**Plug-in fused switch for overhead busway**

**Who needs it and why**
- Factory electricians who feed one machine from a live overhead duct. They need a switch, three fuses and the outgoing wires in one box that plugs on without touching the duct.

**Rating and duty**
- Three poles, 575 V, 30 A, 60 Hz; motors to 7.5 hp
- 10 kA fault duty with Class H fuses (127 mm long, 20.6 mm ferrules)
- Dry indoor use; finger-safe (IP20) when shut

**Must fit**
- Our duct: 230 mm wide, with lips whose undersides lie 52.5 mm behind its face
- Outlet 156 x 70 mm; bars 6 mm thick, 38 mm apart, edges 32 mm inside the face
- Two 14 mm keying holes, 192 and 28 mm along from the outlet's centre, 75 mm right and 90 mm left
- 3/4 in conduit, with a 1 1/4 in option; load wires 14 to 6 AWG
- 6 mm padlock shackles

**Targets**
- With the cover shut: at most 450 mm along the duct, 400 mm across, and 220 mm off its face, handle swing included
- At most 11 kg, as one fitter lifts it overhead
- At most 60 N on the handle; also worked by hook stick
- Contacts open and close quickly, however slowly the hand moves
- Open gap at least 25 mm
- Between poles, 25 mm through air and 51 mm over surfaces; 12.7 mm through air to earthed metal
- Earth connects first, and wrong phase order is blocked before live contact
- Cover stays shut with the switch on; switch stays off with the cover open
- Cover swings at least 170 degrees
- Lockable off, and lockable shut

**Business**
- 2,000 a year
- Middle of the market: cost matters, but not ahead of safety

**Design reasoning**

**Two pitches in one box**

The duct sets its bars 38 mm apart. A clip round a 20.6 mm ferrule is about 22.6 mm wide, so poles carried straight up at that pitch would leave 15 mm of air between clips, and I need 25. I therefore spread the poles to 72 mm inside the box. That gives 49 mm between clips and 54 mm over the plate between the 18 mm lugs.

Each pole runs in one line along the duct: line jaw, blade, hinge post, fuse, load lug. Laying the fuses across the box would make every pole turn a corner and pass its neighbours, with 51 mm of surface to find at each crossing. In line, the parts sit on a 265 x 174 mm plate and the box comes out 394 mm long, with 49 mm left before the lugs for bending the load wires.

Three short leads bridge the two pitches. They lie ahead of the fuses, so they are 8 AWG, one size over the 10 AWG that is usual for 30 A. Each rises through its own shaft in the moulded insulator that fills the outlet.

**Holding on to the duct**

Bolts would need threads that the duct doesn't have. It does have lips. Two 3 mm steel straps under the box form legs 235 mm apart, 2.5 mm clear of the duct on each side. Four hooked dogs rock on pins outside the legs. A screw pushes the top of each dog out, and its hook swings in under the lip. The screw's shoulder then seats on the dog and takes the rest of the torque. Backed off too far, the screw would come out of its dog, so a retaining ring on its tip stops it after six turns. The hooks carry 9.8 x 9.81 / 4 = 24 N each on average.

The order of contact follows from the lengths. The earth leaf touches the duct about 52 mm before home, the keying pins enter at 23 mm, and the stabs meet the bars at 16 mm.

**A switch that ignores a slow hand**

Blades geared straight to the handle would move at the hand's speed, and a hesitant hand would hold an arc. A spring fixed to the handle itself would throw the grip as well. So the spring works on a separate crank, with lost motion on both sides of it.

The handle swings 100 degrees. It turns 16 degrees before a rib inside its hub meets the crank, then pushes the crank past dead centre, and the spring throws the crank on ahead of the hand. The spring's anchors both lie 35 mm from the axis. Wound from 3.2 mm wire to about 36 N/mm, the spring pulls 104 N when off, 489 N at dead centre and 287 N when on.

The crank turns a rocker inside the box, whose two ears straddle an 8 mm steel bail. The ears leave 68 degrees of lost motion, so on opening the rocker strikes 22 degrees past dead centre. There the spring gives 442 N x 6.7 mm = 3.0 Nm; at dead centre itself it would give none.

The bail swings 42 degrees and the blades 46, through slotted links on a laminate crossbar. A knee in the slots turns the blades only 9.5 degrees for the bail's last 11, which adds leverage where the blades enter the jaws. The spring then offers 372 N x 10.5 mm = 3.9 Nm. I estimate 1.65 Nm needed with greased contacts and 2.9 Nm dry. Grease matters, as opening has only its 3.0 Nm.

Handle length is bounded from both sides. The spring asks at most 4.0 Nm, the friction disc 1.15 and the handle's weight 0.8, together about 6 Nm. At 120 mm that is 50 N. At 70 mm the spring and the disc alone would ask 74 N, over the limit. At 150 mm the grip would pass 228 mm off the duct, over the other limit.

**Arc, live metal and the open cover**

Each blade leaves its jaw through a 6 mm slot in a two-piece chute, whose walls cool the arc. The chutes are BMC, a mineral-filled thermoset. A hood on each covers the line terminal, and a fibre shield lies over the leads, because all of these stay live while fuses are changed.

The chutes stand 15.5 mm above the box's rim. A flat cover would need taller walls all round, so the cover has a 42 mm dome.

A latch holds the cover. With the switch on, the rocker's rim blocks the latch's toe. With the cover open, a lever's tab stands in front of a tooth on the rocker until the closing cover presses the lever down.

**Materials and processes at 2,000 a year**

Box and cover are 1.5 mm DC01. In 2 mm they would gain about 1.3 kg and break the mass limit. The box, brackets, levers and mechanism plates are laser cut, and folded where needed, which spares them tooling; bends get an inside radius and corner reliefs. The cover is pressed, with sloping dome walls and generous radii.

Blades (silvered copper), jaws, posts, clips and stabs (phosphor bronze) run to 6,000 or 12,000 a year and are stamped. A jaw's 10 mm2 neck carries 30 A at 3 A/mm2. Chutes and stab insulator are compression moulded with draft. The pole plate is phenolic laminate, sawn and milled. Handle and grip are sand-cast iron, machined only at their seats and holes. The staked pins and the bush are turned.

Fuses, screws, nuts, washers, retaining rings, rivets and crimp terminals are bought in standard sizes; the clamp screws get a groove turned for their rings.

**Order of assembly**

1. Weld legs, hinge leaves and brackets to the box. Set the dogs and their springs against the legs and weld in the dogs' pins; paint. Fit clamp screws and their rings, keying pins, earth parts, latch and interlock.
2. Build stabs and leads into their insulator on the bench. With the leads through their shafts, shrink sleeves onto the crimp barrels and cast resin over the sunk screw heads; then screw the insulator up under the floor.
3. Screw in the loaded pole plate. Bend the leads to the open jaws and fasten them; only then fit the chutes, whose hoods cover those screws.
4. Fit blades and bail, then rivet on the side plate with its snap mechanism, then the handle.
5. Add shield, fuses and cover.

**Check against the brief**

The walls between the stabs, the long hinge, the casting resin, the shrink sleeves, the guard for the lever's finger, the longer fibre sheet, the shorter rocker ears, the earth leaf set further in and the change to jaws or spring, all asked for here, are not in the model yet; they hold up its release.

- Length 401 mm, width 364 mm over grip and clamp screws, and 198 mm off the duct at the top of the handle's swing: met.
- Mass 9.8 kg by estimate, which leaves 1.2 kg under the limit for these missing parts; to be weighed with them.
- Hand force about 50 N: met by calculation. The padlock's eye sits closer to the axis, and a hook stick would have to pull there with about 120 N, over the 60 N. A second eye, for the stick alone, is therefore cut from 3 mm steel and clamped under the grip, where the same 120 mm arm brings a square pull down to 50 N. Straight down, the pull ends 31 degrees short of dead centre on closing and 11 on opening; the force on a slanted stick must still be worked out, and working the switch both ways from the floor tested.
- Quick make and break: to be tested, dry contacts included. If dry jaws also take 2.9 Nm to leave, a spring of 28 N/mm would fail with its 2.3 Nm on opening; the one fitted pulls 36 / 28 = 1.3 times as hard. That gives 3.0 Nm, barely more than the estimate, so dry jaws may still hold the blades. Before release the jaws must grip less, or the spring pull harder within the handle's 60 N.
- Open gap 31 mm: met.
- Air between poles: 49 mm on the plate, met. At the stab tips it is about 21 mm, missed, because the stabs must follow the duct's pitch. The stab insulator needs walls between the stabs, reaching past their tips; the duct's room for them is to be checked.
- Surface between poles: 54 mm on the plate, met. Between the sunk screw heads in the stab insulator it is about 41 mm, missed; they lie under the fibre sheet. Between the leads' crimp barrels, up one shaft and down the next, it is about 11 + 24 + 11 = 46 mm, also missed. Casting resin is to seal in the heads and shrink sleeves are to cover the barrels; a voltage test must show whether that is enough.
- Air to earthed metal: 13 mm by the shortest way round the insulation, met as drawn against 12.7, with almost nothing to spare for tolerances; the fibre sheet must reach further past the lugs, and the rocker's ears, one of which also comes within about 13 mm of a fuse clip, must be shorter. Under the pole plate, live screw heads stand about 5 mm above the steel floor with the 2 mm fibre sheet between; the voltage test must cover these too.
- Earth first, then keying, then live contact: met; with the box pushed fully to one side, keying still leads live contact by about 2 mm. The earth leaf then bends only 2.9 - 2.5 = 0.4 mm, which an undersize duct can use up, so it must stand further in.
- Interlocks: met in normal use. A fitter can still defeat one by holding the lever down, so its finger needs a guard that only the cover gets past; there is no override to open the cover with the switch on.
- Cover swing 190 degrees: met.
- Padlocks: met for the cover, through the hasp. For off, the shackle joins the handle's inner eye to a fixed lug some 30 mm away; to be tested with common 6 mm padlocks.
- Fits: 127 mm fuses between stops 129 mm apart, legs 235 mm apart over the duct, 28.2 and 44 mm knockouts, 8 mm lug bores: met. Whether a 1 1/4 in locknut clears the end wall, 27.5 mm from its centre, is to be checked.
- Heating at 30 A, making and breaking a 7.5 hp motor's current, insulation at 575 V, 10 kA duty and IP20: to be tested.
- Cost: not costed.

One weak spot must go, and one stays open. The short hinges yield if the open cover is pushed on with about 28 N, by estimate. One long hinge must keep the cover from falling on anyone; the load of a fitter's grip, and the leaves, pin and welds to carry it, have still to be worked out. Stabs, leads and jaws stay live until the unit is off the duct, so a lead can be changed only on the bench. The buyer has still to be asked whether that will do.

design.py (build123d, millimetres) builds the pieces and their assembly, and ends with product, the parts list, where each made piece names the folder of its shop programs. Its other words: bodies: what moves as one, the first standing still; joins: how the copies of a body hold; joints: a tree, each at 0 in the pose drawn; stops: copies that meet at the end of a range; followers: pushed along until they touch; springs: their two ends; order: each copy with the way it comes from, and how far; show: about six seconds of the product at work; stands: false if it is held, hung or bolted down; mounted: what a wall, door or bench holds; pushed: stays until it is moved on; yearly: how many are made in a year; spec: the ratings, loads, sizes and flows of such a product; tools: tool points with their payload; harnesses: wires and cables with their ends, holds and runs, cut to length. Part 1 of 2:

FILE: design.py
"""Fusible busway plug-in unit: 30 A, 575 V, three poles."""
from math import acos, asin, cos, degrees, radians, sin, tan

from build123d import *


# Box
BOX_W, BOX_L, BOX_H, SHEET, LEG_H = 235, 394, 100, 1.5, 72
SIDE, WALL, FLOOR, RIM = BOX_W / 2, BOX_W / 2 - SHEET, LEG_H + SHEET, LEG_H + BOX_H
CONDUIT, CONDUIT_D, KNOCKOUT_D = (-168, 39), 28.2, 44  # conduit trade sizes 3/4 and 1 1/4
OPENING_W, OPENING_L, OPENING_Y = 170, 42, 163

# Cover and hinges
COVER_GAP, COVER_R, SKIRT, COVER_Z, COVER_OPEN = 2, 3, 12.5, RIM + 0.2, 190.5
DOME_W, DOME_L, DOME_H, DOME_Y, DOME_LEAN, DOME_R, DOME_EDGE, DOME_FOOT = 196, 268, 42, 46, 32, 60, 10, 8
HINGE_X, HINGE_Z, HINGE_YS, HINGE_L, KNUCKLE, CURL = -SIDE - 4.1, RIM - 17, (-142, 142), 37, 18, 2.1
HASP_Y, HASP_Z, HASP_W, HASP_LEAN, HASP_RIVETS = 110, RIM - 8, 27, 8, [(-7, -12), (7, -22)]
CATCH_X, CATCH_Y, LABEL_Y = WALL - 2, 1, -141

# Guide straps and clamps, for the maker's duct: 230 wide, bars 6 thick
GUIDE_YS, GUIDE_W, PLATE_T = (-126, 66), 38, 3
DOG_PIN, DOG_Z, DOG_T, DOG_SWING, CLAMP_THREAD = 4, 43, 3, 18, 11
DOG_X = SIDE + PLATE_T + DOG_PIN / 2
DOG_LEG, DOG_EYE, DOG_CHEEK, DOG_SCREW, DOG_SPRING = -DOG_PIN / 2, 5, 12, 14, -11  # from the dog's pin
DOG_WEB = DOG_LEG + CLAMP_THREAD - DOG_T
CLAMP_GROOVE = 1.2 - CLAMP_THREAD  # for the retaining ring, from the end of the screw's shoulder
POLARIZERS = [(75, -70), (-90, 94)]
STAB_XS, STAB_Y = (-38, 0, 38), 108
NOSE_W, NOSE_L, NOSE_Y, NOSE_SEAT, NOSE_ROOF, NOSE_GRIP = 150, 64, 122, 110, 12, 8  # the stab insulator
WINDOWS = [(OPENING_Y, OPENING_W, OPENING_L), (NOSE_Y + 4, NOSE_SEAT + 1, NOSE_L + 9)]  # in the floor
STAB_SCREWS = [(-65, 132), (65, 132)]
EARTH_SPRING, EARTH_RIVETS, EARTH_SCREW = (-106, 168), [(0, -10), (0, 10)], (90, -186)

# Base plate and poles
POLES = (-72, 0, 72)
FIBRE, BASE_W, BASE_L, BASE_T, BASE_Y = 2, 174, 265, 12, 5.5
BASE_Z = FLOOR + FIBRE
DECK = BASE_Z + BASE_T
BASE_SCREW_X, BASE_SINK = 37, 5.5
BASE_SCREWS = [(s * BASE_SCREW_X, y) for y in (-54, 80) for s in (-1, 1)]
STRAP_PITCH, STRAP_W, STRAP_T, STRAP_SINK, STRAP_GRIP, TIP_ROOM = 12, 14, 6, 2, 3, 5
SEAT_W, KEY_W, KEY_AT, WAVE_T, CONICAL_T = STRAP_W + 0.2, 8, 13, 0.5, 1.2
LEAF, STAB_T, CONTACT_W, CLIP_T = 1, 1.5, 13, 1
LOAD_Y, CLIP_Y, PIVOT_Y, JAW_Y = -96, 13, 37, 104
LUG_Y, TERMINAL_Y, SEAT = LOAD_Y - 2 * STRAP_PITCH, JAW_Y + 2 * STRAP_PITCH, DECK + STRAP_T - STRAP_SINK
POST_Y = PIVOT_Y + STRAP_PITCH
STRAP_SEATS = [(LUG_Y - 11, LOAD_Y + 7), (CLIP_Y - 7, POST_Y + 7), (JAW_Y - 7, TERMINAL_Y + 11)]
KEY_SLOTS = [(LOAD_Y, LOAD_Y + KEY_AT + 2), (CLIP_Y - KEY_AT - 2, CLIP_Y)]
FIXING_YS, FIXING_DEPTH = (LOAD_Y - STRAP_PITCH, (CLIP_Y + POST_Y) / 2, JAW_Y), STRAP_SINK + STRAP_GRIP  # screws from below
FIXINGS = [(x, y) for y in FIXING_YS for x in POLES]
TIP_YS = (LUG_Y, LOAD_Y, CLIP_Y, POST_Y, JAW_Y + STRAP_PITCH, TERMINAL_Y)  # room for screw tips
FUSE_L, FERRULE_D, FERRULE_L, FUSE_H = 127, 20.6, 16, 18  # UL 248 Class H, 600 V, 30 A
LUG_W, LUG_H, LUG_TAB, LUG_BIND, LUG_WIRE, LUG_FLOOR, LUG_THREAD = 18, 19, 4, -18, 8.5, 4.3, 12.3
LUG_SECTION = [(-12, 0), (-12, -8), (-7.5, -8), (-7.5, 0), (10, 0), (10, LUG_TAB), (-10, LUG_TAB), (-10, LUG_H), (-26, LUG_H), (-26, 0)]
CHUTE_Y, CHUTE_L, CHUTE_H, CHUTE_HALF, CHUTE_SCREW_Y, CHUTE_RIVETS = 81, 47, 100, 15.5, 75, [(41, 74), (41, 30)]
CHUTE_TOE, CHUTE_THREAD, HOOD_L = 6, 11.2, 22
SHIELD_Y, SHIELD_Z, SHIELD_X = 162, LEG_H + 63, 106

# Line leads: stranded copper, 105 C. They lie ahead of the fuses, and are one size over the usual wire for the rating
AMPS, LEAD_WIRE = 30, "AWG8 black 600 V"
RING_T, EARTH_RING_T, RING_L, BARREL_D, BARREL_L = 1.1, 0.8, 16, 6.7, 8
LEAD_RING = (10, RING_T, BARREL_D, RING_L)  # for 8 AWG: DIN 46234, 5-10
EARTH_RING = (9.5, EARTH_RING_T, 5.6, 16.5)  # for the fitter's 10 AWG earth wire
LEAD_RISE, SHAFT_W, SHAFT_L, SHAFT_MOUTH = 14.5, 14, 8, 1.2  # a shaft passes its lead with the straight ring crimped on
STAB_TERMINAL_Y = STAB_Y + 2 * STRAP_PITCH
SHAFT_Y = STAB_TERMINAL_Y + LEAD_RISE
OUTER_FREE, MIDDLE_FREE = 74, 119  # between the barrels; cut to 90 and 135
OUTER_ARCH = [(STAB_XS[2], 147, 74), (39, 153, 83), (45, 162, 88), (55, 165, 91), (66, 162, 93), (POLES[2], 153, 95)]
# the middle jaw lies too close over its shaft for a plain bend
MIDDLE_LOOP = [(3, SHAFT_Y, 74), (11, 147, 81), (22, 149, 84), (31, 158, 86), (31, 171, 88), (21, 180, 91), (8, 178, 94), (1, 167, 96)]

# Blades and bail; angles run from +y toward +z
AXIS = Vector(17, LEG_H + 47)  # y and z of bail, spindle and handle
PIVOT = Vector(PIVOT_Y, AXIS.Y)
BLADE_L, BLADE_W, BLADE_T, BLADE_SWING = 76, 13, 3, 46
BAR_L, BAR_W, BAR_T, BAR_U, BAR_V, TANG, LINK_XS, SLOT_PLAY = 164, 22, 6, 11, 8, 8, (-36, 36), 0.6
ROD, BAIL_R, BAIL_LEG, BAIL_END, BAIL_BEND, BAIL_OFF, BAIL_SWING = 8, 46, 98.5, 115.5, 10, 98, 42
BAIL_STOP_R, BAIL_STOP_W, BAIL_STOP_H, FLANGE_L, FLANGE_H = 35, 6, 21, 56, 10  # the bail's stop when off
KNEE_BAIL, KNEE_BLADE = 11, 9.5  # their turns while the blades are in the jaws

# Snap action in the handle's hub
EAR_PLAY, RIB_PLAY = 68, 42  # lost motion: rocker to bail, handle to crank
RUN_UP = 22  # on opening, the rocker strikes the bail so far past dead centre
CRANK_SWING = BAIL_SWING + EAR_PLAY
HANDLE_SWING, HANDLE_OFF = 100, 122
MID_SWING = HANDLE_OFF + 180 - HANDLE_SWING / 2
CRANK_OFF = MID_SWING + CRANK_SWING / 2
DEAD_CENTRE = CRANK_OFF - BAIL_SWING - RUN_UP
CRANK_R, CRANK_W, CRANK_PIN_D, PIN_NECK, PIN_GROOVE, PIN_TOP, STAY_T, STAY_BORE = 35, 24, 10, 7, 3.6, 9, 2, 6
RIB_R, RIB_NOSE, PILLAR_R, PILLAR_D, STOP_R, STOP_D, DRAFT = 39, 4, 35, 12, 21, 12, 2
CRANK_PIN_ENDS, PILLAR_ENDS, STOP_END = (6, 5), (7, 6), 8  # rivet shanks
SPINDLE_D, SQUARE, SOCKET_D, BUSH_D, STUD_D, DISC_H = 16, 12, 8.3, 20, 12, 1
ROCKER_X, FACE_X, HANDLE_X, CRANK_X, TOGGLE_X, STAY_X, BRIDGE_X = 108.5, SIDE + PLATE_T, 123, 123, 135.5, 144, 147.5
ROCKER_T, ROCKER_R, ROCKER_NOTCH, RIM_END, TOOTH_R, TOOTH = 4, 24, (278, 302), 42, 28, (215, 255)
SPINDLE_L, PILLAR_L, CRANK_PIN_L = CRANK_X - ROCKER_X - ROCKER_T, BRIDGE_X - FACE_X, STAY_X - CRANK_X - PLATE_T
SOCKET_Z = WALL - ROCKER_X - ROCKER_T  # the socket's floor, from the rocker's shoulder
RIB_ANGLE = RIB_PLAY / 2 + degrees(asin((CRANK_W / 2 + RIB_NOSE + (CRANK_X + PLATE_T - HANDLE_X) * tan(radians(DRAFT))) / RIB_R))
RIB_REACH = PILLAR_D / 2 + RIB_NOSE + (BRIDGE_X + PLATE_T - HANDLE_X) * tan(radians(DRAFT))
PILLAR_ANGLE = HANDLE_SWING / 2 + RIB_ANGLE + degrees(acos((RIB_R**2 + PILLAR_R**2 - RIB_REACH**2) / (2 * RIB_R * PILLAR_R)))

# Handle
HUB_R, HUB_H, HUB_WALL, NECK_R, NECK_L, HANDLE_L, BOSS_IN, BOSS_OUT = 48, 34.5, 4, 19, 126, 120, 29.5, 38.5
GRIP_SEAT, GRIP_D, GRIP_RIM, GRIP_L = HUB_H + 1, 55, 43, 53
EYE_AT, EYE_H, EYE_LEAN, EYE_RIVETS = 62, 17.5, 20, (12, 25)
STICK_EYE, STICK_HOLE = 36, 20  # beside the grip

# Side plate, cover latch and interlock lever, from the axis
PLATE_OUTLINE = [(-101, -42), (30, -42), (72, 1), (72, 38), (-17, 38), (-101, 2)]
PLATE_RIVETS = [(-92, -5), (-92, -31), (64, 22)]
LATCH_X, LATCH_T, LATCH_PIVOT, LATCH_HELD, LATCH_FREE = 109, 2, Vector(-12, -35), 7, 12
LATCH_SPACER, LOCK_LUG = 4.8, (-66, -17)
TAIL, TAIL_W, LATCH_EAR, LEVER_EAR, SPRING_X = Vector(-80, -21), 8, Vector(-82, 5), Vector(-86, 44), 101
LEVER_PIVOT, LEVER_STOP, LEVER_PIN, LEVER_SWING = Vector(-54, 31), Vector(-80, 29), 8, 8


def polar(r, angle):
    return Vector(r * cos(radians(angle)), r * sin(radians(angle)))


def on_latch(at, angle):
    """Where a point of the latch lies at that angle; it is drawn as the shut cover holds it."""
    return LATCH_PIVOT + (at - LATCH_PIVOT).rotate(Axis.Z, angle - LATCH_HELD)


def in_blade(bail_angle, blade_angle):
    """Where the bail's bar lies, seen from a blade."""
    return (AXIS + polar(BAIL_R, bail_angle) - PIVOT).rotate(Axis.Z, -blade_angle)


CRANK_PIN, ANCHOR, STOP = polar(CRANK_R, CRANK_OFF), polar(PILLAR_R, DEAD_CENTRE + 180), polar(STOP_R, MID_SWING + 180)
PILLARS = [polar(PILLAR_R, MID_SWING + PILLAR_ANGLE), ANCHOR, polar(PILLAR_R, MID_SWING - PILLAR_ANGLE)]
SLOT_OFF = in_blade(BAIL_OFF, BLADE_SWING) + polar(SLOT_PLAY / 2 - 0.05, -45)
SLOT_ON = in_blade(BAIL_OFF - BAIL_SWING, 0) - polar(SLOT_PLAY / 2 - 0.05, 0)
SLOT_KNEE = in_blade(BAIL_OFF - BAIL_SWING + KNEE_BAIL, KNEE_BLADE)
SLOT_ANGLE = (SLOT_OFF - SLOT_KNEE).get_angle(Vector(1, 0))
UP, DOWN = (Align.CENTER, Align.CENTER, Align.MIN), (Align.CENTER, Align.CENTER, Align.MAX)
CUT = Mode.SUBTRACT


def wall(x, at=(0, 0), turn=0):
    """A place on a plane parallel to the side walls, measured from the axis; its z points to the right."""
    spot = AXIS + Vector(at)
    return Plane((x, spot.X, spot.Y), (0, 1, 0), (1, 0, 0)).location * Rot(Z=turn)


def strip(plane, path, t, width, r=None):
    """Sheet of thickness t, bent along a middle line; r: the inside radius of each bend."""
    start, *corners = [Vector(p) for p in path]
    with BuildPart() as bent:
        with BuildSketch(plane):
            with BuildLine():
                for corner, following, inside in zip(corners, corners[1:], r or [t] * len(corners)):
                    before, after = (corner - start).normalized(), (following - corner).normalized()
                    setback = (inside + t / 2) * tan(radians(before.get_angle(after) / 2))
                    Line(start, corner - before * setback)
                    start = corner + after * setback
                    TangentArc(corner - before * setback, start, tangent=before)
                Line(start, corners[-1])
            trace(line_width=t)
        extrude(amount=width / 2, both=True)
    return bent.part


def ear(at, heading, t, width, reach, root):
    """A tab that runs out of a flat piece along heading, and is bent square at a place, up or down to reach."""
    return strip(Plane(Vector(at), polar(1, heading), polar(1, heading - 90)), [(-root, t / 2), (0, t / 2), (0, reach)], t, width)


def both_sides(half):
    return [(-x, y) for x, y in half[::-1]] + half


def turned(profile):
    """A round piece from its (radius, z) corners."""
    with BuildPart() as piece:
        with BuildSketch(Plane.XZ):
            Polygon(*profile, align=None)
        revolve()
    return piece.part


def rivet_end(d, grip, blank):
    """The corners of a shank under z = 0: as turned, or with its head spun over."""
    if blank:
        return [(0, -grip - 2.7), (d / 2, -grip - 2.7), (d / 2, 0)]
    return [(0, -grip - 1.2), (0.75 * d, -grip - 1.2), (0.75 * d, -grip), (d / 2, -grip), (d / 2, 0)]


def square(play=0.0):
    """The section of the spindle's ends."""
    with BuildSketch() as section:
        RectangleRounded(SQUARE + 2 * play, SQUARE + 2 * play, 1.5)
    return section.sketch


def sector(r, start, end):
    with BuildSketch() as fan:
        with BuildLine():
            CenterArc((0, 0), r, start, end - start)
            Polyline(polar(r, end), (0, 0), polar(r, start))
        make_face()
    return fan.sketch


def latch_slots(play):
    """In wall and side plate: the slot whose ends stop the latch's tail, and the sight slot."""
    top = on_latch(TAIL + Vector(-LATCH_T, TAIL_W) / 2, 0).Y
    low = on_latch(TAIL - Vector(LATCH_T, TAIL_W) / 2, LATCH_FREE).Y
    with BuildSketch() as slots:
        with Locations((TAIL.X + 0.6, (top + low) / 2)):
            Rectangle(6.5 + play, top - low + play)
        with Locations((-55, -3)):
            Rectangle(4, 18)
    return slots.sketch


# Enclosure
def make_box():
    with BuildPart() as box:
        for plane, across, along in ((Plane.XZ, BOX_W, BOX_L), (Plane.YZ, BOX_L, BOX_W)):
            half = (across - SHEET) / 2
            add(strip(plane, both_sides([(half, SHEET / 2), (half, BOX_H)]), SHEET, along - 8))
        with Locations((0, 0, 4)):  # the walls close up above the corner reliefs
            with GridLocations(BOX_W - SHEET, 0, 2, 1):
                Box(SHEET, BOX_L, BOX_H - 4, align=UP)
            with GridLocations(0, BOX_L - SHEET, 1, 2):
                Box(2 * WALL - 0.4, SHEET, BOX_H - 4, align=UP)
        with BuildSketch():
            for y, width, length in WINDOWS:
                with Locations((0, y)):
                    RectangleRounded(width, length, 3)
            with Locations(BASE_SCREWS + STAB_SCREWS + [EARTH_SCREW]):
                Circle(6.4 / 2)
            with Locations(EARTH_SPRING), Locations(EARTH_RIVETS):
                Circle(3.2 / 2)
            with Locations(POLARIZERS):
                Circle(5.1 / 2)
        extrude(amount=SHEET, mode=CUT)
        for x, rings in ((WALL, [KNOCKOUT_D]), (-SIDE, [KNOCKOUT_D, CONDUIT_D])):
            for d in rings:  # concentric knockouts hang on two ties; slit instead of sheared
                with BuildSketch(Plane.YZ.offset(x)):
                    with Locations(CONDUIT):
                        Circle(d / 2)
                        Circle(d / 2 - 1.1, mode=CUT)
                        Rectangle(d + 2, 3, rotation=90 * (d == KNOCKOUT_D), mode=CUT)
                extrude(amount=SHEET, mode=CUT)
        with BuildSketch(Plane.YZ.offset(WALL)):
            with Locations(CONDUIT):
                Circle(CONDUIT_D / 2)
            with Locations((HASP_Y, HASP_Z - LEG_H)), Locations(HASP_RIVETS):
                Circle(4.2 / 2)
            with Locations(AXIS - Vector(0, LEG_H)):
                Circle(TOOTH_R + 1)  # lets the rocker in
                add(latch_slots(1))
                for at in PILLARS:
                    SlotCenterPoint(at / 2, at, PILLAR_D)
                with Locations(LEVER_PIVOT, LEVER_STOP):
                    Circle(5.2 / 2)
                with Locations(LATCH_PIVOT):
                    Circle(6.2 / 2)
                with Locations(PLATE_RIVETS):
                    Circle(4.2 / 2)
        extrude(amount=SHEET, mode=CUT)
    return box.part


def cover_form(skin, depth):
    """All that lies under the cover's inside (skin = 0) or outside (skin = SHEET)."""
    spread = 2 * skin * tan(radians(45 - DOME_LEAN / 2))
    with BuildPart() as dome:
        with BuildSketch(Plane((0, DOME_Y, skin))):
            Rectangle(DOME_W + spread, DOME_L + spread)
        with BuildSketch(Plane((0, DOME_Y, skin + DOME_H))):
            Rectangle(*(size + spread - 2 * DOME_H * tan(radians(DOME_LEAN)) for size in (DOME_W, DOME_L)))
        loft(ruled=True)
        fillet(dome.edges().filter_by(Axis.X).group_by(Axis.Z)[-1], DOME_R + skin)
        fillet([e for e in dome.edges() if abs(e.center().X) > 1 and e.center().Z > skin + 1], DOME_EDGE + skin)
    with BuildPart() as form:
        with Locations((0, 0, skin)):
            Box(BOX_W + 2 * (COVER_GAP + skin), BOX_L + 2 * (COVER_GAP + skin), depth + skin, align=DOWN)
        fillet(form.edges().filter_by_position(Axis.Z, 1 - depth, skin), COVER_R + skin)
        add(dome.part)
        fillet(form.faces().filter_by(lambda f: f.inner_wires())[0].inner_wires()[0].edges(), DOME_FOOT - skin)
    return form.part


def hasp_slot():
    """Middle, width and length of the cover's slot."""
    return (WALL - 2.6, HASP_Y), 5, HASP_W + 3


def make_cover():
    middle, width, length = hasp_slot()
    with BuildPart() as cover:
        add(cover_form(SHEET, SKIRT))
        add(cover_form(0, SKIRT + 1), mode=CUT)
        with GridLocations(BOX_W + 7, BOX_L + 7, 2, 2):  # open corners
            Box(10, 10, 3 * SKIRT, mode=CUT)
        with Locations(middle):
            Box(width, length, 4 * SHEET, mode=CUT)
    return cover.part


def make_rating_plate():
    with BuildPart() as plate:
        with BuildSketch():
            RectangleRounded(122, 58, 3)
        extrude(amount=0.5)
    return plate.part


def hinge_leaf(t, reach, knuckles, width):
    """Curled about z; the flat runs toward -y."""
    with BuildPart() as leaf:
        with BuildSketch(*[Plane.XY.offset(z) for z in knuckles]):
            with BuildLine():
                Line((CURL + t / 2, -reach), (CURL + t / 2, 0))
                CenterArc((0, 0), CURL + t / 2, 0, 280)
            trace(line_width=t)
        extrude(amount=width / 2, both=True)
        with Locations((CURL, -reach)):
            Box(t, reach - 4.8, HINGE_L, align=(Align.MIN, Align.MIN, Align.CENTER))
    return leaf.part


def make_box_leaf():
    return hinge_leaf(2, 19, [0], KNUCKLE)


def make_cover_leaf():
    width = (HINGE_L - KNUCKLE) / 2 - 0.3
    return hinge_leaf(SHEET, 14, [s * (HINGE_L - width) / 2 for s in (-1, 1)], width)


def make_catch():
    """Hangs from the cover; the latch's nose goes through its notch."""
    with BuildPart() as catch:
        add(strip(Plane.YZ.offset(-8), [(-16, -1), (0, -1), (0, -25)], 2, 16))
        with BuildSketch():
            Polygon((-22, -16), (-16, -16), (-16, -5), (-18, -5), (-18, 27), (-22, 27), align=None)
        extrude(amount=-2)
        with BuildSketch(Plane.XZ):
            with Locations((0, -14.5)):
                RectangleRounded(15, 11, 1)
        extrude(amount=2, both=True, mode=CUT)
        Box(5, 40, 24, mode=CUT)  # room for the interlock lever
    return catch.part


def make_hasp():
    """Leans in along the arc of the cover's slot."""
    lean = Plane((0, 0, 0), (0, 1, 0), (cos(radians(HASP_LEAN)), 0, sin(radians(HASP_LEAN))))
    with BuildPart() as hasp:
        add(strip(Plane.XZ, [(0, -29), (0, 0), polar(10, 90 + HASP_LEAN)], 2, HASP_W))
        with BuildSketch(lean) as tip:
            Polygon((-HASP_W / 2, 10), (HASP_W / 2, 10), (HASP_W / 2, 36), (-5, 32), align=None)
            fillet(tip.vertices().sort_by(Axis.Y)[-2:], 7)
            with Locations((2, 20)):  # for a 6 mm shackle
                SlotOverall(13, 6.5, rotation=90, mode=CUT)
        extrude(amount=1, both=True)
        with Locations(Plane.YZ), Locations(HASP_RIVETS):
            Hole(4.2 / 2)
    return hasp.part


def make_shield_bracket():
    with BuildPart() as bracket:
        add(ear((WALL - SHIELD_X - 1, 0), 0, 2, 26, 16, 17))
        Hole(6.4 / 2)
    return bracket.part


def make_shield():
    with BuildPart() as shield:
        with BuildSketch():
            RectangleRounded(2 * WALL - 1, 66, 1)
            with GridLocations(2 * WALL, 0, 2, 1):
                Rectangle(8, 28, mode=CUT)
            with GridLocations(2 * SHIELD_X, 0, 2, 1):
                Circle(5.5 / 2, mode=CUT)
        extrude(amount=FIBRE)
    return shield.part


def make_backing_sheet():
    with BuildPart() as sheet:
        with BuildSketch():
            with Locations((0, 1.5)):
                RectangleRounded(BASE_W + 24, BASE_L + 18, 1)
            with Locations(BASE_SCREWS + STAB_SCREWS + POLARIZERS):
                Circle(9.5 / 2, mode=CUT)
        extrude(amount=FIBRE)
    return sheet.part


# Duct side
def make_guide_strap():
    with BuildPart() as guide:
        leg = SIDE + PLATE_T / 2
        add(strip(Plane.XZ, both_sides([(leg, LEG_H - PLATE_T / 2), (leg, 0)]), PLATE_T, GUIDE_W))
        with BuildSketch(Plane.YZ):
            with Locations((0, DOG_Z)), GridLocations(2 * DOG_CHEEK, 0, 2, 1):
                RectangleRounded(DOG_T + 1.5, 2 * DOG_EYE, 0.5)
            with Locations((0, DOG_Z + DOG_SPRING)):
                Circle(3.1 / 2)
            with Locations((0, 17)):
                RectangleRounded(18, 15, 1)
        extrude(amount=BOX_W, both=True, mode=CUT)
        with Locations((0, 0, LEG_H)), GridLocations(2 * BASE_SCREW_X, GUIDE_W, 2, 2):  # room for the base nuts
            Box(11, 21, 3 * PLATE_T, mode=CUT)
    return guide.part


def make_clamp_dog():
    """About its pin. The screw pushes the top out, and the hook swings in under the duct's flange; open, it lies within the leg."""
    web, root = DOG_WEB + DOG_T / 2, DOG_WEB - DOG_T - 0.3
    with BuildPart() as dog:
        add(strip(Plane.XY, [(-7, -DOG_CHEEK), (web, -DOG_CHEEK), (web, DOG_CHEEK), (-7, DOG_CHEEK)], DOG_T, GUIDE_W))
        with BuildSketch(Plane.XZ):
            Polygon((0, -DOG_EYE), (20, -DOG_EYE), (20, 12), (root, 12), (0, DOG_EYE), align=None)
            Circle(DOG_EYE)
        extrude(amount=15, both=True, mode=Mode.INTERSECT)
        add(strip(Plane.XZ, [(web, 22), (web, -19), (web - 9, -28), (-13.5, -28)], DOG_T, 2 * DOG_CHEEK - 3 * DOG_T))
        with Locations(Plane.XZ):
            Hole((DOG_PIN + 0.2) / 2)
        with Locations(Plane.YZ.offset(web + DOG_T)), Locations((0, DOG_SCREW)):
            Hole(6 / 2, 2 * DOG_T)
    return dog.part


def make_dog_pin():
    with BuildPart() as pin:
        Cylinder(DOG_PIN / 2, GUIDE_W - 2)
    return pin.part


def polarizing_pin_profile(blank=False):
    return rivet_end(5, SHEET, blank) + [(4, 0), (4, 21), (2, 26), (0, 26)]


def make_polarizing_pin():
    return turned(polarizing_pin_profile())


def make_earth_spring():
    """Wipes a bare strip on the duct's side, 3 mm bent, before the stabs reach the bars."""
    with BuildPart() as leaf:
        add(strip(Plane.XZ, [(7, -LEAF / 2), (-13, -LEAF / 2), (-6.5, -50), (-13, -60)], LEAF, 34, [2 * LEAF] * 2))
        with Locations(EARTH_RIVETS):
            Hole(3.2 / 2, 2 * LEAF)
    return leaf.part


def stab_sinks():
    """From the box's side: counterbores for the live screw heads, and a shaft for each lead."""
    with BuildPart() as sinks:
        with Locations([(x, STAB_Y - NOSE_Y, SHEET) for x in STAB_XS]):
            Cone(5.25, 5.5, NOSE_ROOF - FIXING_DEPTH, align=DOWN)
        with BuildSketch(Plane.XY.offset(SHEET)):
            with Locations([(x, SHAFT_Y - NOSE_Y) for x in STAB_XS]):
                RectangleRounded(SHAFT_W, SHAFT_L, 2)
        extrude(amount=-NOSE_ROOF, taper=1)
    return sinks.part


def make_stab_insulator():
    """Fills the duct's outlet; stabs, terminals and screws lie in pockets walled all round. z = 0 lies against the box."""
    screws = [(x, y - NOSE_Y) for x, y in STAB_SCREWS]
    with BuildPart() as block:
        with BuildSketch():
            RectangleRounded(NOSE_W, NOSE_L, 4)
        extrude(amount=-34, taper=1)
        with BuildSketch():
            RectangleRounded(NOSE_SEAT, NOSE_L, 2)
        extrude(amount=SHEET)
        for z, xs, width in ((SHEET - NOSE_ROOF, STAB_XS, 27), (-NOSE_GRIP, (-63.5, 63.5), 15)):
            with BuildSketch(Plane.XY.offset(z)):
                with Locations([(x, 0) for x in xs]):
                    RectangleRounded(width, NOSE_L - 7, 2)
            extrude(amount=-30, taper=-1, mode=CUT)
        with BuildSketch(Plane.XY.offset(SHEET - NOSE_ROOF)):
            with Locations([(x, STAB_Y + STRAP_PITCH - NOSE_Y) for x in STAB_XS]):
                Rectangle(STRAP_W + 0.4, 2 * STRAP_PITCH + STRAP_W + 1.5)
        extrude(amount=STRAP_SINK, taper=2, mode=CUT)
        add(stab_sinks(), mode=CUT)
        mouths = block.faces().sort_by(Axis.Z)[-1].inner_wires().sort_by(Axis.Y)[-len(STAB_XS):]
        fillet(mouths.edges(), SHAFT_MOUTH)  # the leads bend out over them
        with Locations([(x, STAB_TERMINAL_Y - NOSE_Y, SHEET - NOSE_ROOF + STRAP_SINK) for x in STAB_XS]):
            Cone(3, 2.9, 1.5, align=UP, mode=CUT)  # room for the terminal screws' tips
        with Locations(screws + [(x, STAB_Y - NOSE_Y) for x in STAB_XS]):
            Cone(2.95, 2.75, NOSE_ROOF, align=DOWN, mode=CUT)
    return block.part


# Poles
def make_base_plate():
    with BuildPart() as base:
        with Locations((0, BASE_Y)):
            Box(BASE_W, BASE_L, BASE_T, align=DOWN)
        with BuildSketch():  # seats keep the straps from turning, and slots the clips
            for start, end in STRAP_SEATS:
                with Locations([(x, (start + end) / 2) for x in POLES]):
                    RectangleRounded(SEAT_W, end - start + KEY_W, KEY_W / 2)
            for start, end in KEY_SLOTS:
                with Locations([(x, (start + end) / 2) for x in POLES]):
                    SlotCenterToCenter(end - start, KEY_W, rotation=90)
        extrude(amount=-STRAP_SINK, mode=CUT)
        with Locations([(x, y, -BASE_T) for x, y in STAB_SCREWS]):
            Hole(5.8 / 2, 1.5)
        with Locations(BASE_SCREWS):
            CounterBoreHole(5.8 / 2, 11 / 2, BASE_SINK)
        with Locations([(x, y) for x in POLES for y in TIP_YS]):
            Hole(5.8 / 2, TIP_ROOM)
        with Locations([(x, CHUTE_SCREW_Y) for x in POLES]):
            CounterBoreHole(4.2 / 2, 5 / 2, CHUTE_THREAD)
        with Locations([Pos(x, y, -BASE_T) * Rot(X=180) for x, y in FIXINGS]):
            CounterBoreHole(5.8 / 2, 11 / 2, BASE_T - FIXING_DEPTH)
    return base.part


def make_strap(pitch=STRAP_PITCH, t=STRAP_T):
    with BuildPart() as strap:
        Box(2 * pitch + STRAP_W, STRAP_W, t, align=UP)
        with GridLocations(pitch, 0, 3, 1):
            Hole(5 / 2)
    return strap.part


def make_hinge_strap():
    return make_strap((POST_Y - CLIP_Y) / 2, STRAP_T - LEAF)


def contact(leg, screws=(STRAP_PITCH, 2 * STRAP_PITCH), t=LEAF):
    """A spring U on a foot; leg: the middle line of one side; screws: their places along y."""
    path = both_sides([(5.5 + 3 * t, t / 2), *leg])
    with BuildPart() as spring:
        add(strip(Plane.XZ, path, t, CONTACT_W, [2 * t] * (len(path) - 2)))
        with BuildSketch():
            for y in screws:
                with Locations(Rot(Z=180 * (y < 0))):
                    Rectangle(10, abs(y), align=(Align.CENTER, Align.MIN))
                    with Locations((0, CONTACT_W / 2 + 1.5)):
                        RectangleRounded(STRAP_W, abs(y) - 2.5, 3, align=(Align.CENTER, Align.MIN))
        extrude(amount=t)
        with Locations([(0, y) for y in screws]):
            Hole(5.3 / 2, t)
    return spring.part


def flared_leg(gap, height, flare, t=LEAF):
    x = (gap + t) / 2
    return [(x, height - 5), (x, height + 3), (x + flare, height + 3 + 1.8 * flare)]


def make_jaw():
    return contact(flared_leg(BLADE_T, PIVOT.Y - SEAT, 2.5))


def make_stab():  # grips a 6 mm bus bar
    return contact(flared_leg(4, 32, 4, STAB_T), t=STAB_T)


def make_hinge_post():
    """Screwed down on both sides of the pivot."""
    x, height = (BLADE_T + LEAF) / 2, PIVOT.Y - SEAT + LEAF
    with BuildPart() as post:
        add(contact([(x, height - 7.5), (x, height)], (CLIP_Y - PIVOT_Y, POST_Y - PIVOT_Y)))
        with Locations(Plane.YZ.offset(x), Plane.YZ.offset(-x)), Locations((0, height)):
            Cylinder(CONTACT_W / 2, LEAF)
            Hole(4.1 / 2)
    return post.part


def make_fuse_clip():
    """Hugs a 20.6 mm Class H ferrule from 30 degrees under its middle to 15 over, with an end stop toward +y and a key toward -y."""
    under, over = 30, 15
    belly = Vector(0, FUSE_H) + polar((FERRULE_D + CLIP_T) / 2 / cos(radians(under + over) / 2), (over - under) / 2)
    waist, mouth = belly + polar(7, 270 - under), belly + polar(7.2, 90 + over)
    leg = [(waist.X, CLIP_T / 2), *[(p.X, p.Y) for p in (waist, belly, mouth, mouth + polar(2.5, 60))]]
    radii = [2 * CLIP_T, 2 * CLIP_T, FERRULE_D / 2, 2 * CLIP_T]
    stop = (FUSE_L - CLIP_Y + LOAD_Y + CLIP_T) / 2 + 1
    with BuildPart() as clip:
        add(strip(Plane.XZ, both_sides(leg), CLIP_T, CONTACT_W, radii[::-1] + radii))
        add(strip(Plane.YZ, [(-KEY_AT, -5.5), (-KEY_AT, CLIP_T / 2), (stop, CLIP_T / 2), (stop, 12)], CLIP_T, KEY_W - 0.3, [3 * CLIP_T] * 2))
        Hole(5.3 / 2)
    return clip.part


def make_lug():
    """For 14 to 6 AWG, pressed on the flat floor under the screw. Its heel, at the edge of the base plate, keeps it from turning."""
    with BuildPart() as lug:
        with BuildSketch(Plane.YZ):
            Polygon(*LUG_SECTION, align=None)
        extrude(amount=LUG_W / 2, both=True)
        Hole(5.5 / 2)
        with Locations(Plane.XZ), Locations((0, LUG_WIRE)):
            Hole(8 / 2)
        with Locations((0, LUG_BIND, LUG_H)):
            CounterBoreHole(8.5 / 2, 10 / 2, LUG_THREAD, LUG_H - LUG_FLOOR)
    return lug.part


def tang(blank):
    """Passes through the crossbar along +y, and is staked over it."""
    with BuildPart() as piece:
        Box(TANG, BAR_T + 2.5 * blank, BLADE_T, align=(Align.CENTER, Align.MIN, Align.CENTER))
        if not blank:
            with Locations((0, BAR_T + 0.6)):
                Box(TANG + 2, 1.2, BLADE_T + 2)
    return piece.part


def make_blade(blank=False):
    with BuildPart() as blade:
        with BuildSketch():
            with Locations(((BLADE_L - BLADE_W / 2) / 2, 0)):
                SlotOverall(BLADE_L + BLADE_W / 2, BLADE_W)
            Polygon((0, 0), (BAR_W + 6, 0), (BAR_W, BAR_V), (0, BAR_V), align=None)  # seat of the crossbar
            Circle(4.2 / 2, mode=CUT)
        extrude(amount=BLADE_T / 2, both=True)
        with Locations((BAR_U, BAR_V)):
            add(tang(blank))
    return blade.part


def make_drive_link(blank=False):
    """A fork on the crossbar, in which the bail slides; its floor stops the closing stroke."""
    slot, travel = Pos(SLOT_KNEE) * Rot(Z=SLOT_ANGLE), (SLOT_OFF - SLOT_KNEE).length
    foot = BAR_V + BAR_T
    prongs = [(slot * Pos(u, v)).position for u, v in ((8, -11), (travel + 7, -11), (travel + 7, 11), (-8, 11))]
    with BuildPart() as link:
        with BuildSketch() as fork:
            Polygon((BAR_U - 10, foot), (BAR_U + 10, foot), *prongs, align=None)
            fillet(fork.vertices().sort_by(Axis.Y)[3:], 5)
            with Locations(slot * Pos(20, 0)):
                SlotCenterToCenter(40, ROD + SLOT_PLAY, mode=CUT)
            # the slot's steep end gives the bail leverage while the blades are in the jaws
            SlotCenterPoint((SLOT_ON + SLOT_KNEE) / 2, SLOT_ON, ROD + SLOT_PLAY, mode=CUT)
            fillet(fork.vertices().sort_by_distance(SLOT_KNEE + (4, -2))[0], 2)
        extrude(amount=BLADE_T / 2, both=True)
        with Locations(Pos(BAR_U, foot) * Rot(Z=180)):
            add(tang(blank))
    return link.part


def make_crossbar():
    with BuildPart() as bar:
        with BuildSketch():
            Rectangle(BAR_L, BAR_W)
            with Locations([(x, 0) for x in POLES + LINK_XS]):
                SlotCenterToCenter(TANG, BLADE_T + 0.1, rotation=90, mode=CUT)
        extrude(amount=-BAR_T)
    return bar.part


def chute_rooms():
    """The hollows of a chute half: blade slot, jaw chamber, strap tunnel, vents and half the screw hole."""
    with BuildPart() as rooms:
        for x0, y0, x1, y1, depth in ((-3, CHUTE_TOE, 35, 95, 3), (13, -3, 33, 44, 10.5), (14, -3, 50 + HOOD_L, 14, 8),
                                      (8, 52, 50, 56, 6), (8, 60, 50, 64, 6), (8, 84, 50, 88, 6)):
            with BuildSketch():
                with Locations((x0, y0)):
                    Rectangle(x1 - x0, y1 - y0, align=Align.MIN)
            extrude(amount=depth, taper=3)
        with BuildSketch():
            with Locations((CHUTE_SCREW_Y - CHUTE_Y, 2)):
                Rectangle(5.6, 10)
        extrude(amount=2.8, taper=3)
    return rooms.part


def make_right_chute():
    """z = 0 is the seam, x = 0 the slotted front."""
    with BuildPart() as chute:
        with BuildSketch():
            RectangleRounded(CHUTE_L, CHUTE_H, 2.5, align=Align.MIN)
        extrude(amount=CHUTE_HALF, taper=1)
        fillet(chute.edges().group_by(Axis.Z)[-1], 1.5)
        with Locations(Pos(CHUTE_L, 0, CHUTE_HALF) * Rot(Y=45)):  # bevelled back corner
            Box(6, 3 * CHUTE_H, 6, mode=CUT)
        with BuildSketch():  # toe
            with Locations((CHUTE_SCREW_Y - CHUTE_Y - 6, 0)):
                Rectangle(16, CHUTE_TOE, align=Align.MIN)
        extrude(amount=8, taper=1)
        with BuildSketch():  # a hood keeps fingers off the line terminal
            with Locations((CHUTE_L - 4, 0)):
                Rectangle(HOOD_L + 4, 17, align=Align.MIN)
        extrude(amount=11, taper=1)
        add(chute_rooms(), mode=CUT)
        with Locations(CHUTE_RIVETS):
            Cone(2.05, 2.25, CHUTE_HALF, align=UP, mode=CUT)
    return chute.part


def make_left_chute():
    return mirror(make_right_chute(), Plane.XY)


# Mechanism
def bail_path():
    return both_sides([(BAIL_LEG, BAIL_R), (BAIL_LEG, 0), (BAIL_END, 0)])


def make_bail():
    with BuildPart() as bail:
        with BuildLine():
            FilletPolyline(bail_path(), radius=BAIL_BEND)
        with BuildSketch(Plane.YZ.offset(-BAIL_END)):
            Circle(ROD / 2)
        sweep()
    return bail.part


def make_bail_bracket():
    """On the left wall: the bail's bearing, and a lug whose edge stops it when off. The lug's flange is spot welded at both ends and between."""
    at, end, edge = polar(BAIL_STOP_R, BAIL_OFF), FLANGE_L / 2, ROD / 2
    with BuildPart() as bracket:
        add(strip(Plane.XZ, [(-32, 1), (-15, 1), (-10, 5), (18, 5)], 2, 20))
        with BuildSketch():
            Polygon((-32, 10), (-19, 10), (-19, 20), (-32, 20), align=None)
        extrude(amount=2)
        add(ear(at, BAIL_OFF, 2, FLANGE_L, FLANGE_H, 15))
        with BuildSketch(Plane(at, polar(1, BAIL_OFF + 90), at)):
            Polygon((edge - 3, FLANGE_H), (end, FLANGE_H), (edge + BAIL_STOP_W, BAIL_STOP_H), (edge, BAIL_STOP_H), (edge, FLANGE_H + 3), align=None)
        extrude(amount=1, both=True)
        Hole(SOCKET_D / 2)
    return bracket.part


def make_side_plate():
    with BuildPart() as plate:
        with BuildSketch() as outline:
            Polygon(*PLATE_OUTLINE, align=None)
            fillet(outline.vertices(), 12)
            add(latch_slots(0), mode=CUT)
            SlotCenterPoint(LATCH_PIVOT - (0, 5), LATCH_PIVOT, 11, mode=CUT)  # clears the latch pivot's head
        extrude(amount=PLATE_T)
        for d, places in ((BUSH_D, [(0, 0)]), (4.2, PLATE_RIVETS), (3, [(-93, -14), (64, 12)]),
                          (PILLAR_ENDS[0] + 0.1, PILLARS), (STOP_END + 0.1, [STOP])):
            with Locations(places):
                Hole(d / 2)
    return plate.part


def bush_profile():  # greased
    flange, seat, bore = CRANK_X - FACE_X - 0.2, BUSH_D / 2 + 0.03, SPINDLE_D / 2
    end = flange - SPINDLE_L + 0.4
    return [(bore, end), (seat - 0.5, end), (seat, end + 1), (seat, 0), (12, 0), (12, flange), (bore, flange)]


def make_bush():
    return turned(bush_profile())


def make_spindle(blank=False):
    """Its socket carries the bail's end; rocker and crank sit on its squares, and both ends are spun over."""
    with BuildPart() as spindle:
        Cylinder(SPINDLE_D / 2 - 0.06, SPINDLE_L, align=UP)
        for end, way in ((-ROCKER_T, -1), (SPINDLE_L + PLATE_T, 1)):
            extrude(square(), end + 1.5 * way * blank)
            if not blank:
                with Locations((0, 0, end + way / 2)):
                    Cylinder(SPINDLE_D / 2, 1)
        with Locations((0, 0, SOCKET_Z)):
            Cylinder(SOCKET_D / 2, SPINDLE_L, align=DOWN, mode=CUT)
    return spindle.part


def make_rocker():
    """Two ears astride the bail, a notched rim for the latch's toe, and a tooth for the interlock lever."""
    ears = [(BAIL_OFF, BAIL_OFF - 90), (BAIL_OFF + EAR_PLAY, BAIL_OFF + EAR_PLAY + 90)]
    roots = [[polar(r, along) + polar(side, out) for r, side in ((10, 0), (27, 0), (27, -6))] for along, out in ears]
    flank = polar(6, TOOTH[0] + 90)  # the tooth pushes straight at the lever's pivot
    with BuildPart() as rocker:
        with BuildSketch():
            Polygon(flank, flank + polar(60, TOOTH[0]), polar(TOOTH_R, TOOTH[1]), polar(ROCKER_R - 4, ROCKER_NOTCH[0]), align=None)
            Circle(TOOTH_R, mode=Mode.INTERSECT)
            add(sector(ROCKER_R, ROCKER_NOTCH[1], RIM_END + 360))
            add(sector(ROCKER_R - 4, *ROCKER_NOTCH))
            Circle(13)
            Polygon(*roots[0], *roots[1][::-1], align=None)
            add(square(0.05), mode=CUT)
        extrude(amount=ROCKER_T)
        for along, out in ears:
            add(ear(polar(21, along) + polar((ROD + ROCKER_T) / 2, out), out, ROCKER_T, 12, -13, 8))
    return rocker.part


def make_crank():
    """The arm, along x, carries the spring; the ends of the fan meet the stop pin."""
    fan = 180 - CRANK_SWING / 2 - degrees(asin(STOP_D / 2 / STOP_R))
    with BuildPart() as crank:
        with BuildSketch():
            Rectangle(2 * CRANK_R, CRANK_W, align=(Align.MIN, Align.CENTER))
            Circle(CRANK_R + 6.5, mode=Mode.INTERSECT)
            Circle(14)
            add(sector(STOP_R + 5, -fan, fan))
            add(square(0.05), rotation=-CRANK_OFF, mode=CUT)
            with Locations((CRANK_R, 0)):
                Circle((CRANK_PIN_ENDS[0] + 0.1) / 2, mode=CUT)
        extrude(amount=PLATE_T)
    return crank.part


def make_crank_stay():
    """The crank's outer web. It turns on the handle stud's nose, so that the spring pulls between two bearings."""
    with BuildPart() as stay:
        with BuildSketch():
            SlotCenterPoint((CRANK_R / 2, 0), (CRANK_R, 0), 12)
        extrude(amount=STAY_T)
        Hole(STAY_BORE / 2)
        with Locations((CRANK_R, 0)):
            Hole((CRANK_PIN_ENDS[1] + 0.1) / 2)
    return stay.part


def grooved_pin(d, length, groove, ends, top_grip, blank):
    """Riveted between two plates, with a groove for the spring's loop, which slips on over the thinner top."""
    r, neck, low, high = d / 2, PIN_NECK / 2, groove - PIN_GROOVE / 2, groove + PIN_GROOVE / 2
    top = [(x, length - z) for x, z in rivet_end(ends[1], top_grip, blank)[::-1]]
    return rivet_end(ends[0], PLATE_T, blank) + [(r, 0), (r, low), (neck, low), (neck, high), (PIN_TOP / 2, high), (PIN_TOP / 2, length)] + top


def anchor_pin_profile(blank=False):
    return grooved_pin(CRANK_PIN_D, CRANK_PIN_L, TOGGLE_X - CRANK_X - PLATE_T, CRANK_PIN_ENDS, STAY_T, blank)


def make_anchor_pin():
    return turned(anchor_pin_profile())


def stop_pin_profile(blank=False):
    height = CRANK_X + PLATE_T - FACE_X
    return rivet_end(STOP_END, PLATE_T, blank) + [(STOP_D / 2, 0), (STOP_D / 2, height), (0, height)]


def make_stop_pin():
    return turned(stop_pin_profile())


def pillar_profile(blank=False):
    return grooved_pin(PILLAR_D, PILLAR_L, TOGGLE_X - FACE_X, PILLAR_ENDS, PLATE_T, blank)


def make_pillar():
    return turned(pillar_profile())


def make_bridge():
    with BuildPart() as bridge:
        with BuildSketch():
            Polygon(*PILLARS, polar(8, MID_SWING), align=None)
            offset(amount=PILLAR_D / 2)
        extrude(amount=PLATE_T)
        for d, places in ((10.1, [(0, 0)]), (PILLAR_ENDS[1] + 0.1, PILLARS)):
            with Locations(places):
                Hole(d / 2)
    return bridge.part


def stud_profile(blank=False):
    """Staked in the bridge; its nose inside is the crank's outer bearing."""
    collar, r = HANDLE_X + BOSS_IN - DISC_H - BRIDGE_X - PLATE_T, STUD_D / 2 - 0.04
    seat, nose, tip = collar + DISC_H + BOSS_OUT - BOSS_IN, STAY_BORE / 2 - 0.04, STAY_X - BRIDGE_X - PLATE_T
    head = [(nose, -PLATE_T - 2), (5, -PLATE_T - 2)] if blank else [(nose, -PLATE_T - 1), (6.5, -PLATE_T - 1), (6.5, -PLATE_T), (5, -PLATE_T)]
    return [(0, tip), (nose, tip), *head, (5, 0), (10, 0), (10, collar), (r, collar), (r, seat), (3.1, seat), (3.1, seat + 2), (4, seat + 2),
            (4, seat + 10.5), (3, seat + 11.5), (0, seat + 11.5)]


def make_handle_stud():
    return turned(stud_profile())


def handle_body(inset):
    """The outside of the casting, or with inset its hollow."""
    with BuildPart() as body:
        with BuildSketch() as plan:
            Circle(HUB_R - inset)
            SlotCenterPoint((NECK_L / 2, 0), (NECK_L, 0), 2 * (NECK_R - inset))
            fillet(plan.vertices().filter_by_position(Axis.X, HUB_R / 2, HUB_R), 24 + inset)
        extrude(amount=HUB_H - inset, taper=DRAFT)
        fillet(body.edges().group_by(Axis.Z)[-1], 9 - inset)
    return body.part


def eye_seat():
    """On the neck's drafted flank: y points out of it."""
    return Pos(EYE_AT, NECK_R) * Rot(X=DRAFT) * Pos(0, 0, EYE_H)


def handle_casting(stock=0):
    """z = 0 is the rim; the neck runs along x."""
    with BuildPart() as casting:
        add(handle_body(0))
        add(handle_body(HUB_WALL), mode=CUT)
        with BuildSketch():  # two ribs drive the crank and stop on the bridge
            with PolarLocations(RIB_R + 3, 2, 180 - RIB_ANGLE, 4 * RIB_ANGLE):
                SlotCenterToCenter(6, 2 * RIB_NOSE)
        extrude(amount=HUB_H - HUB_WALL + 0.5, taper=-DRAFT)
        add(handle_body(0), mode=Mode.INTERSECT)
        fillet([e for e in casting.edges() if -RIB_R < e.center().X < 0 and abs((e @ 1 - e @ 0).Z) > HUB_H / 2], 2)  # roots of the ribs
        with Locations((0, 0, HUB_H - 1)):
            Cone(13.5, 12, BOSS_OUT + stock - HUB_H + 1, align=UP)
            Cone(13, 14, HUB_H - 1 - BOSS_IN + stock, align=DOWN)
        fillet([e for e in casting.edges() if e.is_closed and HUB_H - 1 < e.center().Z < BOSS_OUT - 1], 2)
        with Locations((HANDLE_L, 0, HUB_H - HUB_WALL)):
            Cone(16.5, 16, GRIP_SEAT + stock - HUB_H + HUB_WALL, align=UP)
        with BuildSketch(Plane.XZ):  # the neck stands clear of the cover
            Polygon((42, 0), (150, 0), (150, 11), (56, 5), align=None)
        extrude(amount=HUB_R, both=True, mode=CUT)
        with BuildSketch(Plane.XY.offset(HUB_H)):  # three flutes
            with Locations((50, 0)), GridLocations(0, 6, 1, 3):
                Rectangle(48, 2.4)
        extrude(amount=-0.5, taper=45, mode=CUT)
    return casting.part


def make_handle():
    with BuildPart() as handle:
        add(handle_casting())
        Hole(STUD_D / 2)
        with Locations((HANDLE_L, 0)):
            Hole(9 / 2)
        with Locations([eye_seat() * Pos(x, 0) * Rot(X=-90) for x in EYE_RIVETS]):
            Hole(4.2 / 2, HUB_WALL + 2)
    return handle.part


def grip_casting(stock=0):
    with BuildPart() as casting:
        with BuildSketch(Plane.XZ) as section:
            with BuildLine():
                Polyline((0, GRIP_L), (0, -stock), (16 - 0.05 * stock, -stock), (17, 20))
                TangentArc((17, 20), (GRIP_D / 2 - 1.5, GRIP_RIM - 3.5), tangent=(1, 20))
                ThreePointArc((GRIP_D / 2 - 1.5, GRIP_RIM - 3.5), (GRIP_D / 2, GRIP_RIM), (GRIP_D / 2 - 1.5, GRIP_RIM + 3.5))
                TangentArc((0, GRIP_L), (GRIP_D / 2 - 1.5, GRIP_RIM + 3.5), tangent=(1, 0))
            make_face()
        revolve()
    return casting.part


def make_grip():  # screwed to the neck
    with BuildPart() as grip:
        add(grip_casting())
        Cylinder(8 / 2, 14, align=UP, mode=CUT)
        Cylinder(6.8 / 2, 18, align=UP, mode=CUT)
    return grip.part


def make_eye():
    """For a padlock through the lock lug."""
    corner, way = Vector(0, PLATE_T / 2), polar(1, 90 + EYE_LEAN)
    with BuildPart() as eye:
        add(strip(Plane.XY, [(EYE_RIVETS[1] + 7, PLATE_T / 2), corner, corner + way * 22], PLATE_T, 16))
        with BuildSketch(Plane(corner, way, polar(1, EYE_LEAN))) as loop:
            Polygon((14, -8), (58, -8), (14, 30), align=None)
            fillet(loop.vertices(), 8)
        extrude(amount=PLATE_T / 2, both=True)
        extrude(offset(loop.sketch, -5, mode=Mode.PRIVATE), PLATE_T, both=True, mode=CUT)
        with Locations([Pos(x, 0) * Rot(X=90) for x in EYE_RIVETS]):
            Hole(4.2 / 2, 2 * PLATE_T)
    return eye.part


def make_stick_eye():
    """For the hook stick; clamped between neck and grip."""
    with BuildPart() as eye:
        with BuildSketch():
            SlotCenterPoint((0, STICK_EYE / 2), (0, STICK_EYE), 32)
            Circle(9 / 2, mode=CUT)
            with Locations((0, STICK_EYE)):
                Circle(STICK_HOLE / 2, mode=CUT)
        extrude(amount=PLATE_T)
    return eye.part


def make_lock_lug():
    """A 6 mm shackle through it and the handle's eye locks the switch off."""
    with BuildPart() as lug:
        with BuildSketch() as outline:
            Rectangle(31, 18, align=(Align.MIN, Align.CENTER))
            fillet(outline.vertices().group_by(Axis.X)[-1], 6)
            with Locations((22, 0)):
                Circle(8 / 2, mode=CUT)
        extrude(amount=PLATE_T / 2, both=True)
    return lug.part

def make_latch():
    """About the switch's axis. With the switch on, the rocker's rim bars its toe, and the cover stays hooked."""
    toe, clear = ROCKER_R + 0.6, TOOTH_R + 4
    rear_toe = [polar(r, ROCKER_NOTCH[0] + angle) for r, angle in ((clear + 5, 18), (toe, 18), (toe, 4), (clear, 0))]
    nose = [(CATCH_Y - 1 - AXIS.X + y, z) for y, z in ((0, 29.5), (0, 34), (4.5, 34), (4.5, 35.5), (-11.5, 49), (-12.5, 49), (-12.5, 34))]
    with BuildPart() as latch:
        with BuildSketch():
            Polygon((-12, -42), (14, -39), *rear_toe, (-12, -28), (-33, -28), (-43, -12), (-34, 11), (-28, 24),  # round the rocker
                    *nose, (-46, 34), (-50, 6), (-58, 0), (-86, 0), (-86, -8), (TAIL.X + 5, -8), TAIL + (5, -TAIL_W / 2), (-40, -39), align=None)
            with Locations(LATCH_PIVOT):
                Circle(8)
                Circle(8.2 / 2, mode=CUT)
        extrude(amount=LATCH_T)
        add(ear((-38.5, 40), 90, LATCH_T, 15, -18.5, 7))  # finger tab
        add(ear(LATCH_EAR, 90, LATCH_T, 8, -12, 6))
        add(ear(TAIL, 180, LATCH_T, TAIL_W, 20, 6))  # pressed down to free the cover
        fillet(latch.edges().filter_by(Axis.X).group_by(Axis.Z)[-1], 2)
        with Locations(Pos(LATCH_EAR) * Pos(Z=SPRING_X - LATCH_X) * Rot(X=90)), GridLocations(8, 0, 2, 1):  # neck for the hook
            Hole(4.5 / 2, LATCH_T)
    return latch.part


def make_latch_spacer():
    with BuildPart() as spacer:
        Cylinder(14 / 2, LATCH_SPACER, align=UP)
        Hole(6.1 / 2)
    return spacer.part


def latch_pivot_profile(blank=False):
    journal = LATCH_T + 0.3
    return rivet_end(6, LATCH_SPACER + SHEET, blank) + [(4, 0), (4, journal), (7, journal), (7, journal + 2), (0, journal + 2)]


def make_latch_pivot():
    return turned(latch_pivot_profile())


def make_interlock_lever():
    """About the switch's axis. Its tab stands before the rocker's tooth until the seated cover has pressed its finger down."""
    face = TOOTH[0]
    tab = polar(ROCKER_R + 0.6 + PLATE_T / 2, face)
    leg = [tab + polar(out, face) + polar(side, face + 90) for out, side in ((19, 5), (5.5, 5), (5.5, -22))]
    finger, slot_end = (LEVER_PIVOT + (at - LEVER_PIVOT).rotate(Axis.Z, LEVER_SWING) for at in (Vector(CATCH_Y - 8, COVER_Z - 5) - AXIS, LEVER_STOP))
    with BuildPart() as lever:
        with BuildSketch():
            Polygon((-90, 39), (-90, 18), (-58, 18), *leg, (-48, 39), align=None)
            SlotCenterPoint((LEVER_PIVOT + finger) / 2, finger, 10)
            SlotCenterPoint((LEVER_STOP + slot_end) / 2, slot_end, LEVER_PIN + 0.2, mode=CUT)
            with Locations(LEVER_PIVOT):
                Circle((LEVER_PIN + 0.2) / 2, mode=CUT)
        extrude(amount=PLATE_T)
        add(ear(tab, face + 180, PLATE_T, 10, -12, 7))
        add(ear(LEVER_EAR, 90, PLATE_T, 8, -16, 6))
        with Locations(Pos(LEVER_EAR) * Pos(Z=SPRING_X - WALL + PLATE_T) * Rot(X=90)), GridLocations(8, 0, 2, 1):  # neck for the hook
            Hole(4.5 / 2, PLATE_T)
    return lever.part


def lever_pin_profile(blank=False):
    journal = PLATE_T + 0.2
    return rivet_end(5, SHEET, blank) + [(LEVER_PIN / 2, 0), (LEVER_PIN / 2, journal), (6, journal), (6, journal + 1.2), (0, journal + 1.2)]


def make_lever_pin():
    return turned(lever_pin_profile())


# Springs: wire, outside diameter, fitted length
# Pulling springs are measured between their anchors; their hooks reach on round these
TOGGLE_SPRING = (3.2, 16, (CRANK_PIN - ANCHOR).length - (CRANK_PIN_D + PILLAR_D) / 2)
LATCH_SPRING = (0.8, 9, (LEVER_EAR - on_latch(LATCH_EAR, 0)).length - 5)
DOG_COIL = (0.7, 7.5, DOG_WEB - DOG_LEG)


def coil(wire, outer, length):
    return turned([(outer / 2 - wire, 0), (outer / 2, 0), (outer / 2, length), (outer / 2 - wire, length)])


def make_toggle_spring():
    return coil(*TOGGLE_SPRING)


def make_latch_spring():
    return coil(*LATCH_SPRING)


def make_dog_spring():
    return coil(*DOG_COIL)


# Bought parts
def screw(d, length, head_d, head_h, crown):
    with BuildPart() as piece:
        Cylinder(head_d / 2, head_h, align=UP)
        fillet(piece.edges().sort_by(Axis.Z)[-1], crown)
        Cylinder(d / 2, length, align=DOWN)
        chamfer(piece.edges().sort_by(Axis.Z)[0], 0.6)
        with Locations(Pos(Z=head_h) * Rot(Z=-45)):
            Box(head_d, 1.2, 3, mode=CUT)
    return piece.part


def binding_screw():
    with BuildPart() as piece:
        add(turned([(0, -12), (3.5, -12), (3.5, -9.5), (5, -8.5), (5, -0.6), (4.4, 0), (0, 0)]))
        Box(10, 1.6, 5, rotation=(0, 0, -45), mode=CUT)
    return piece.part
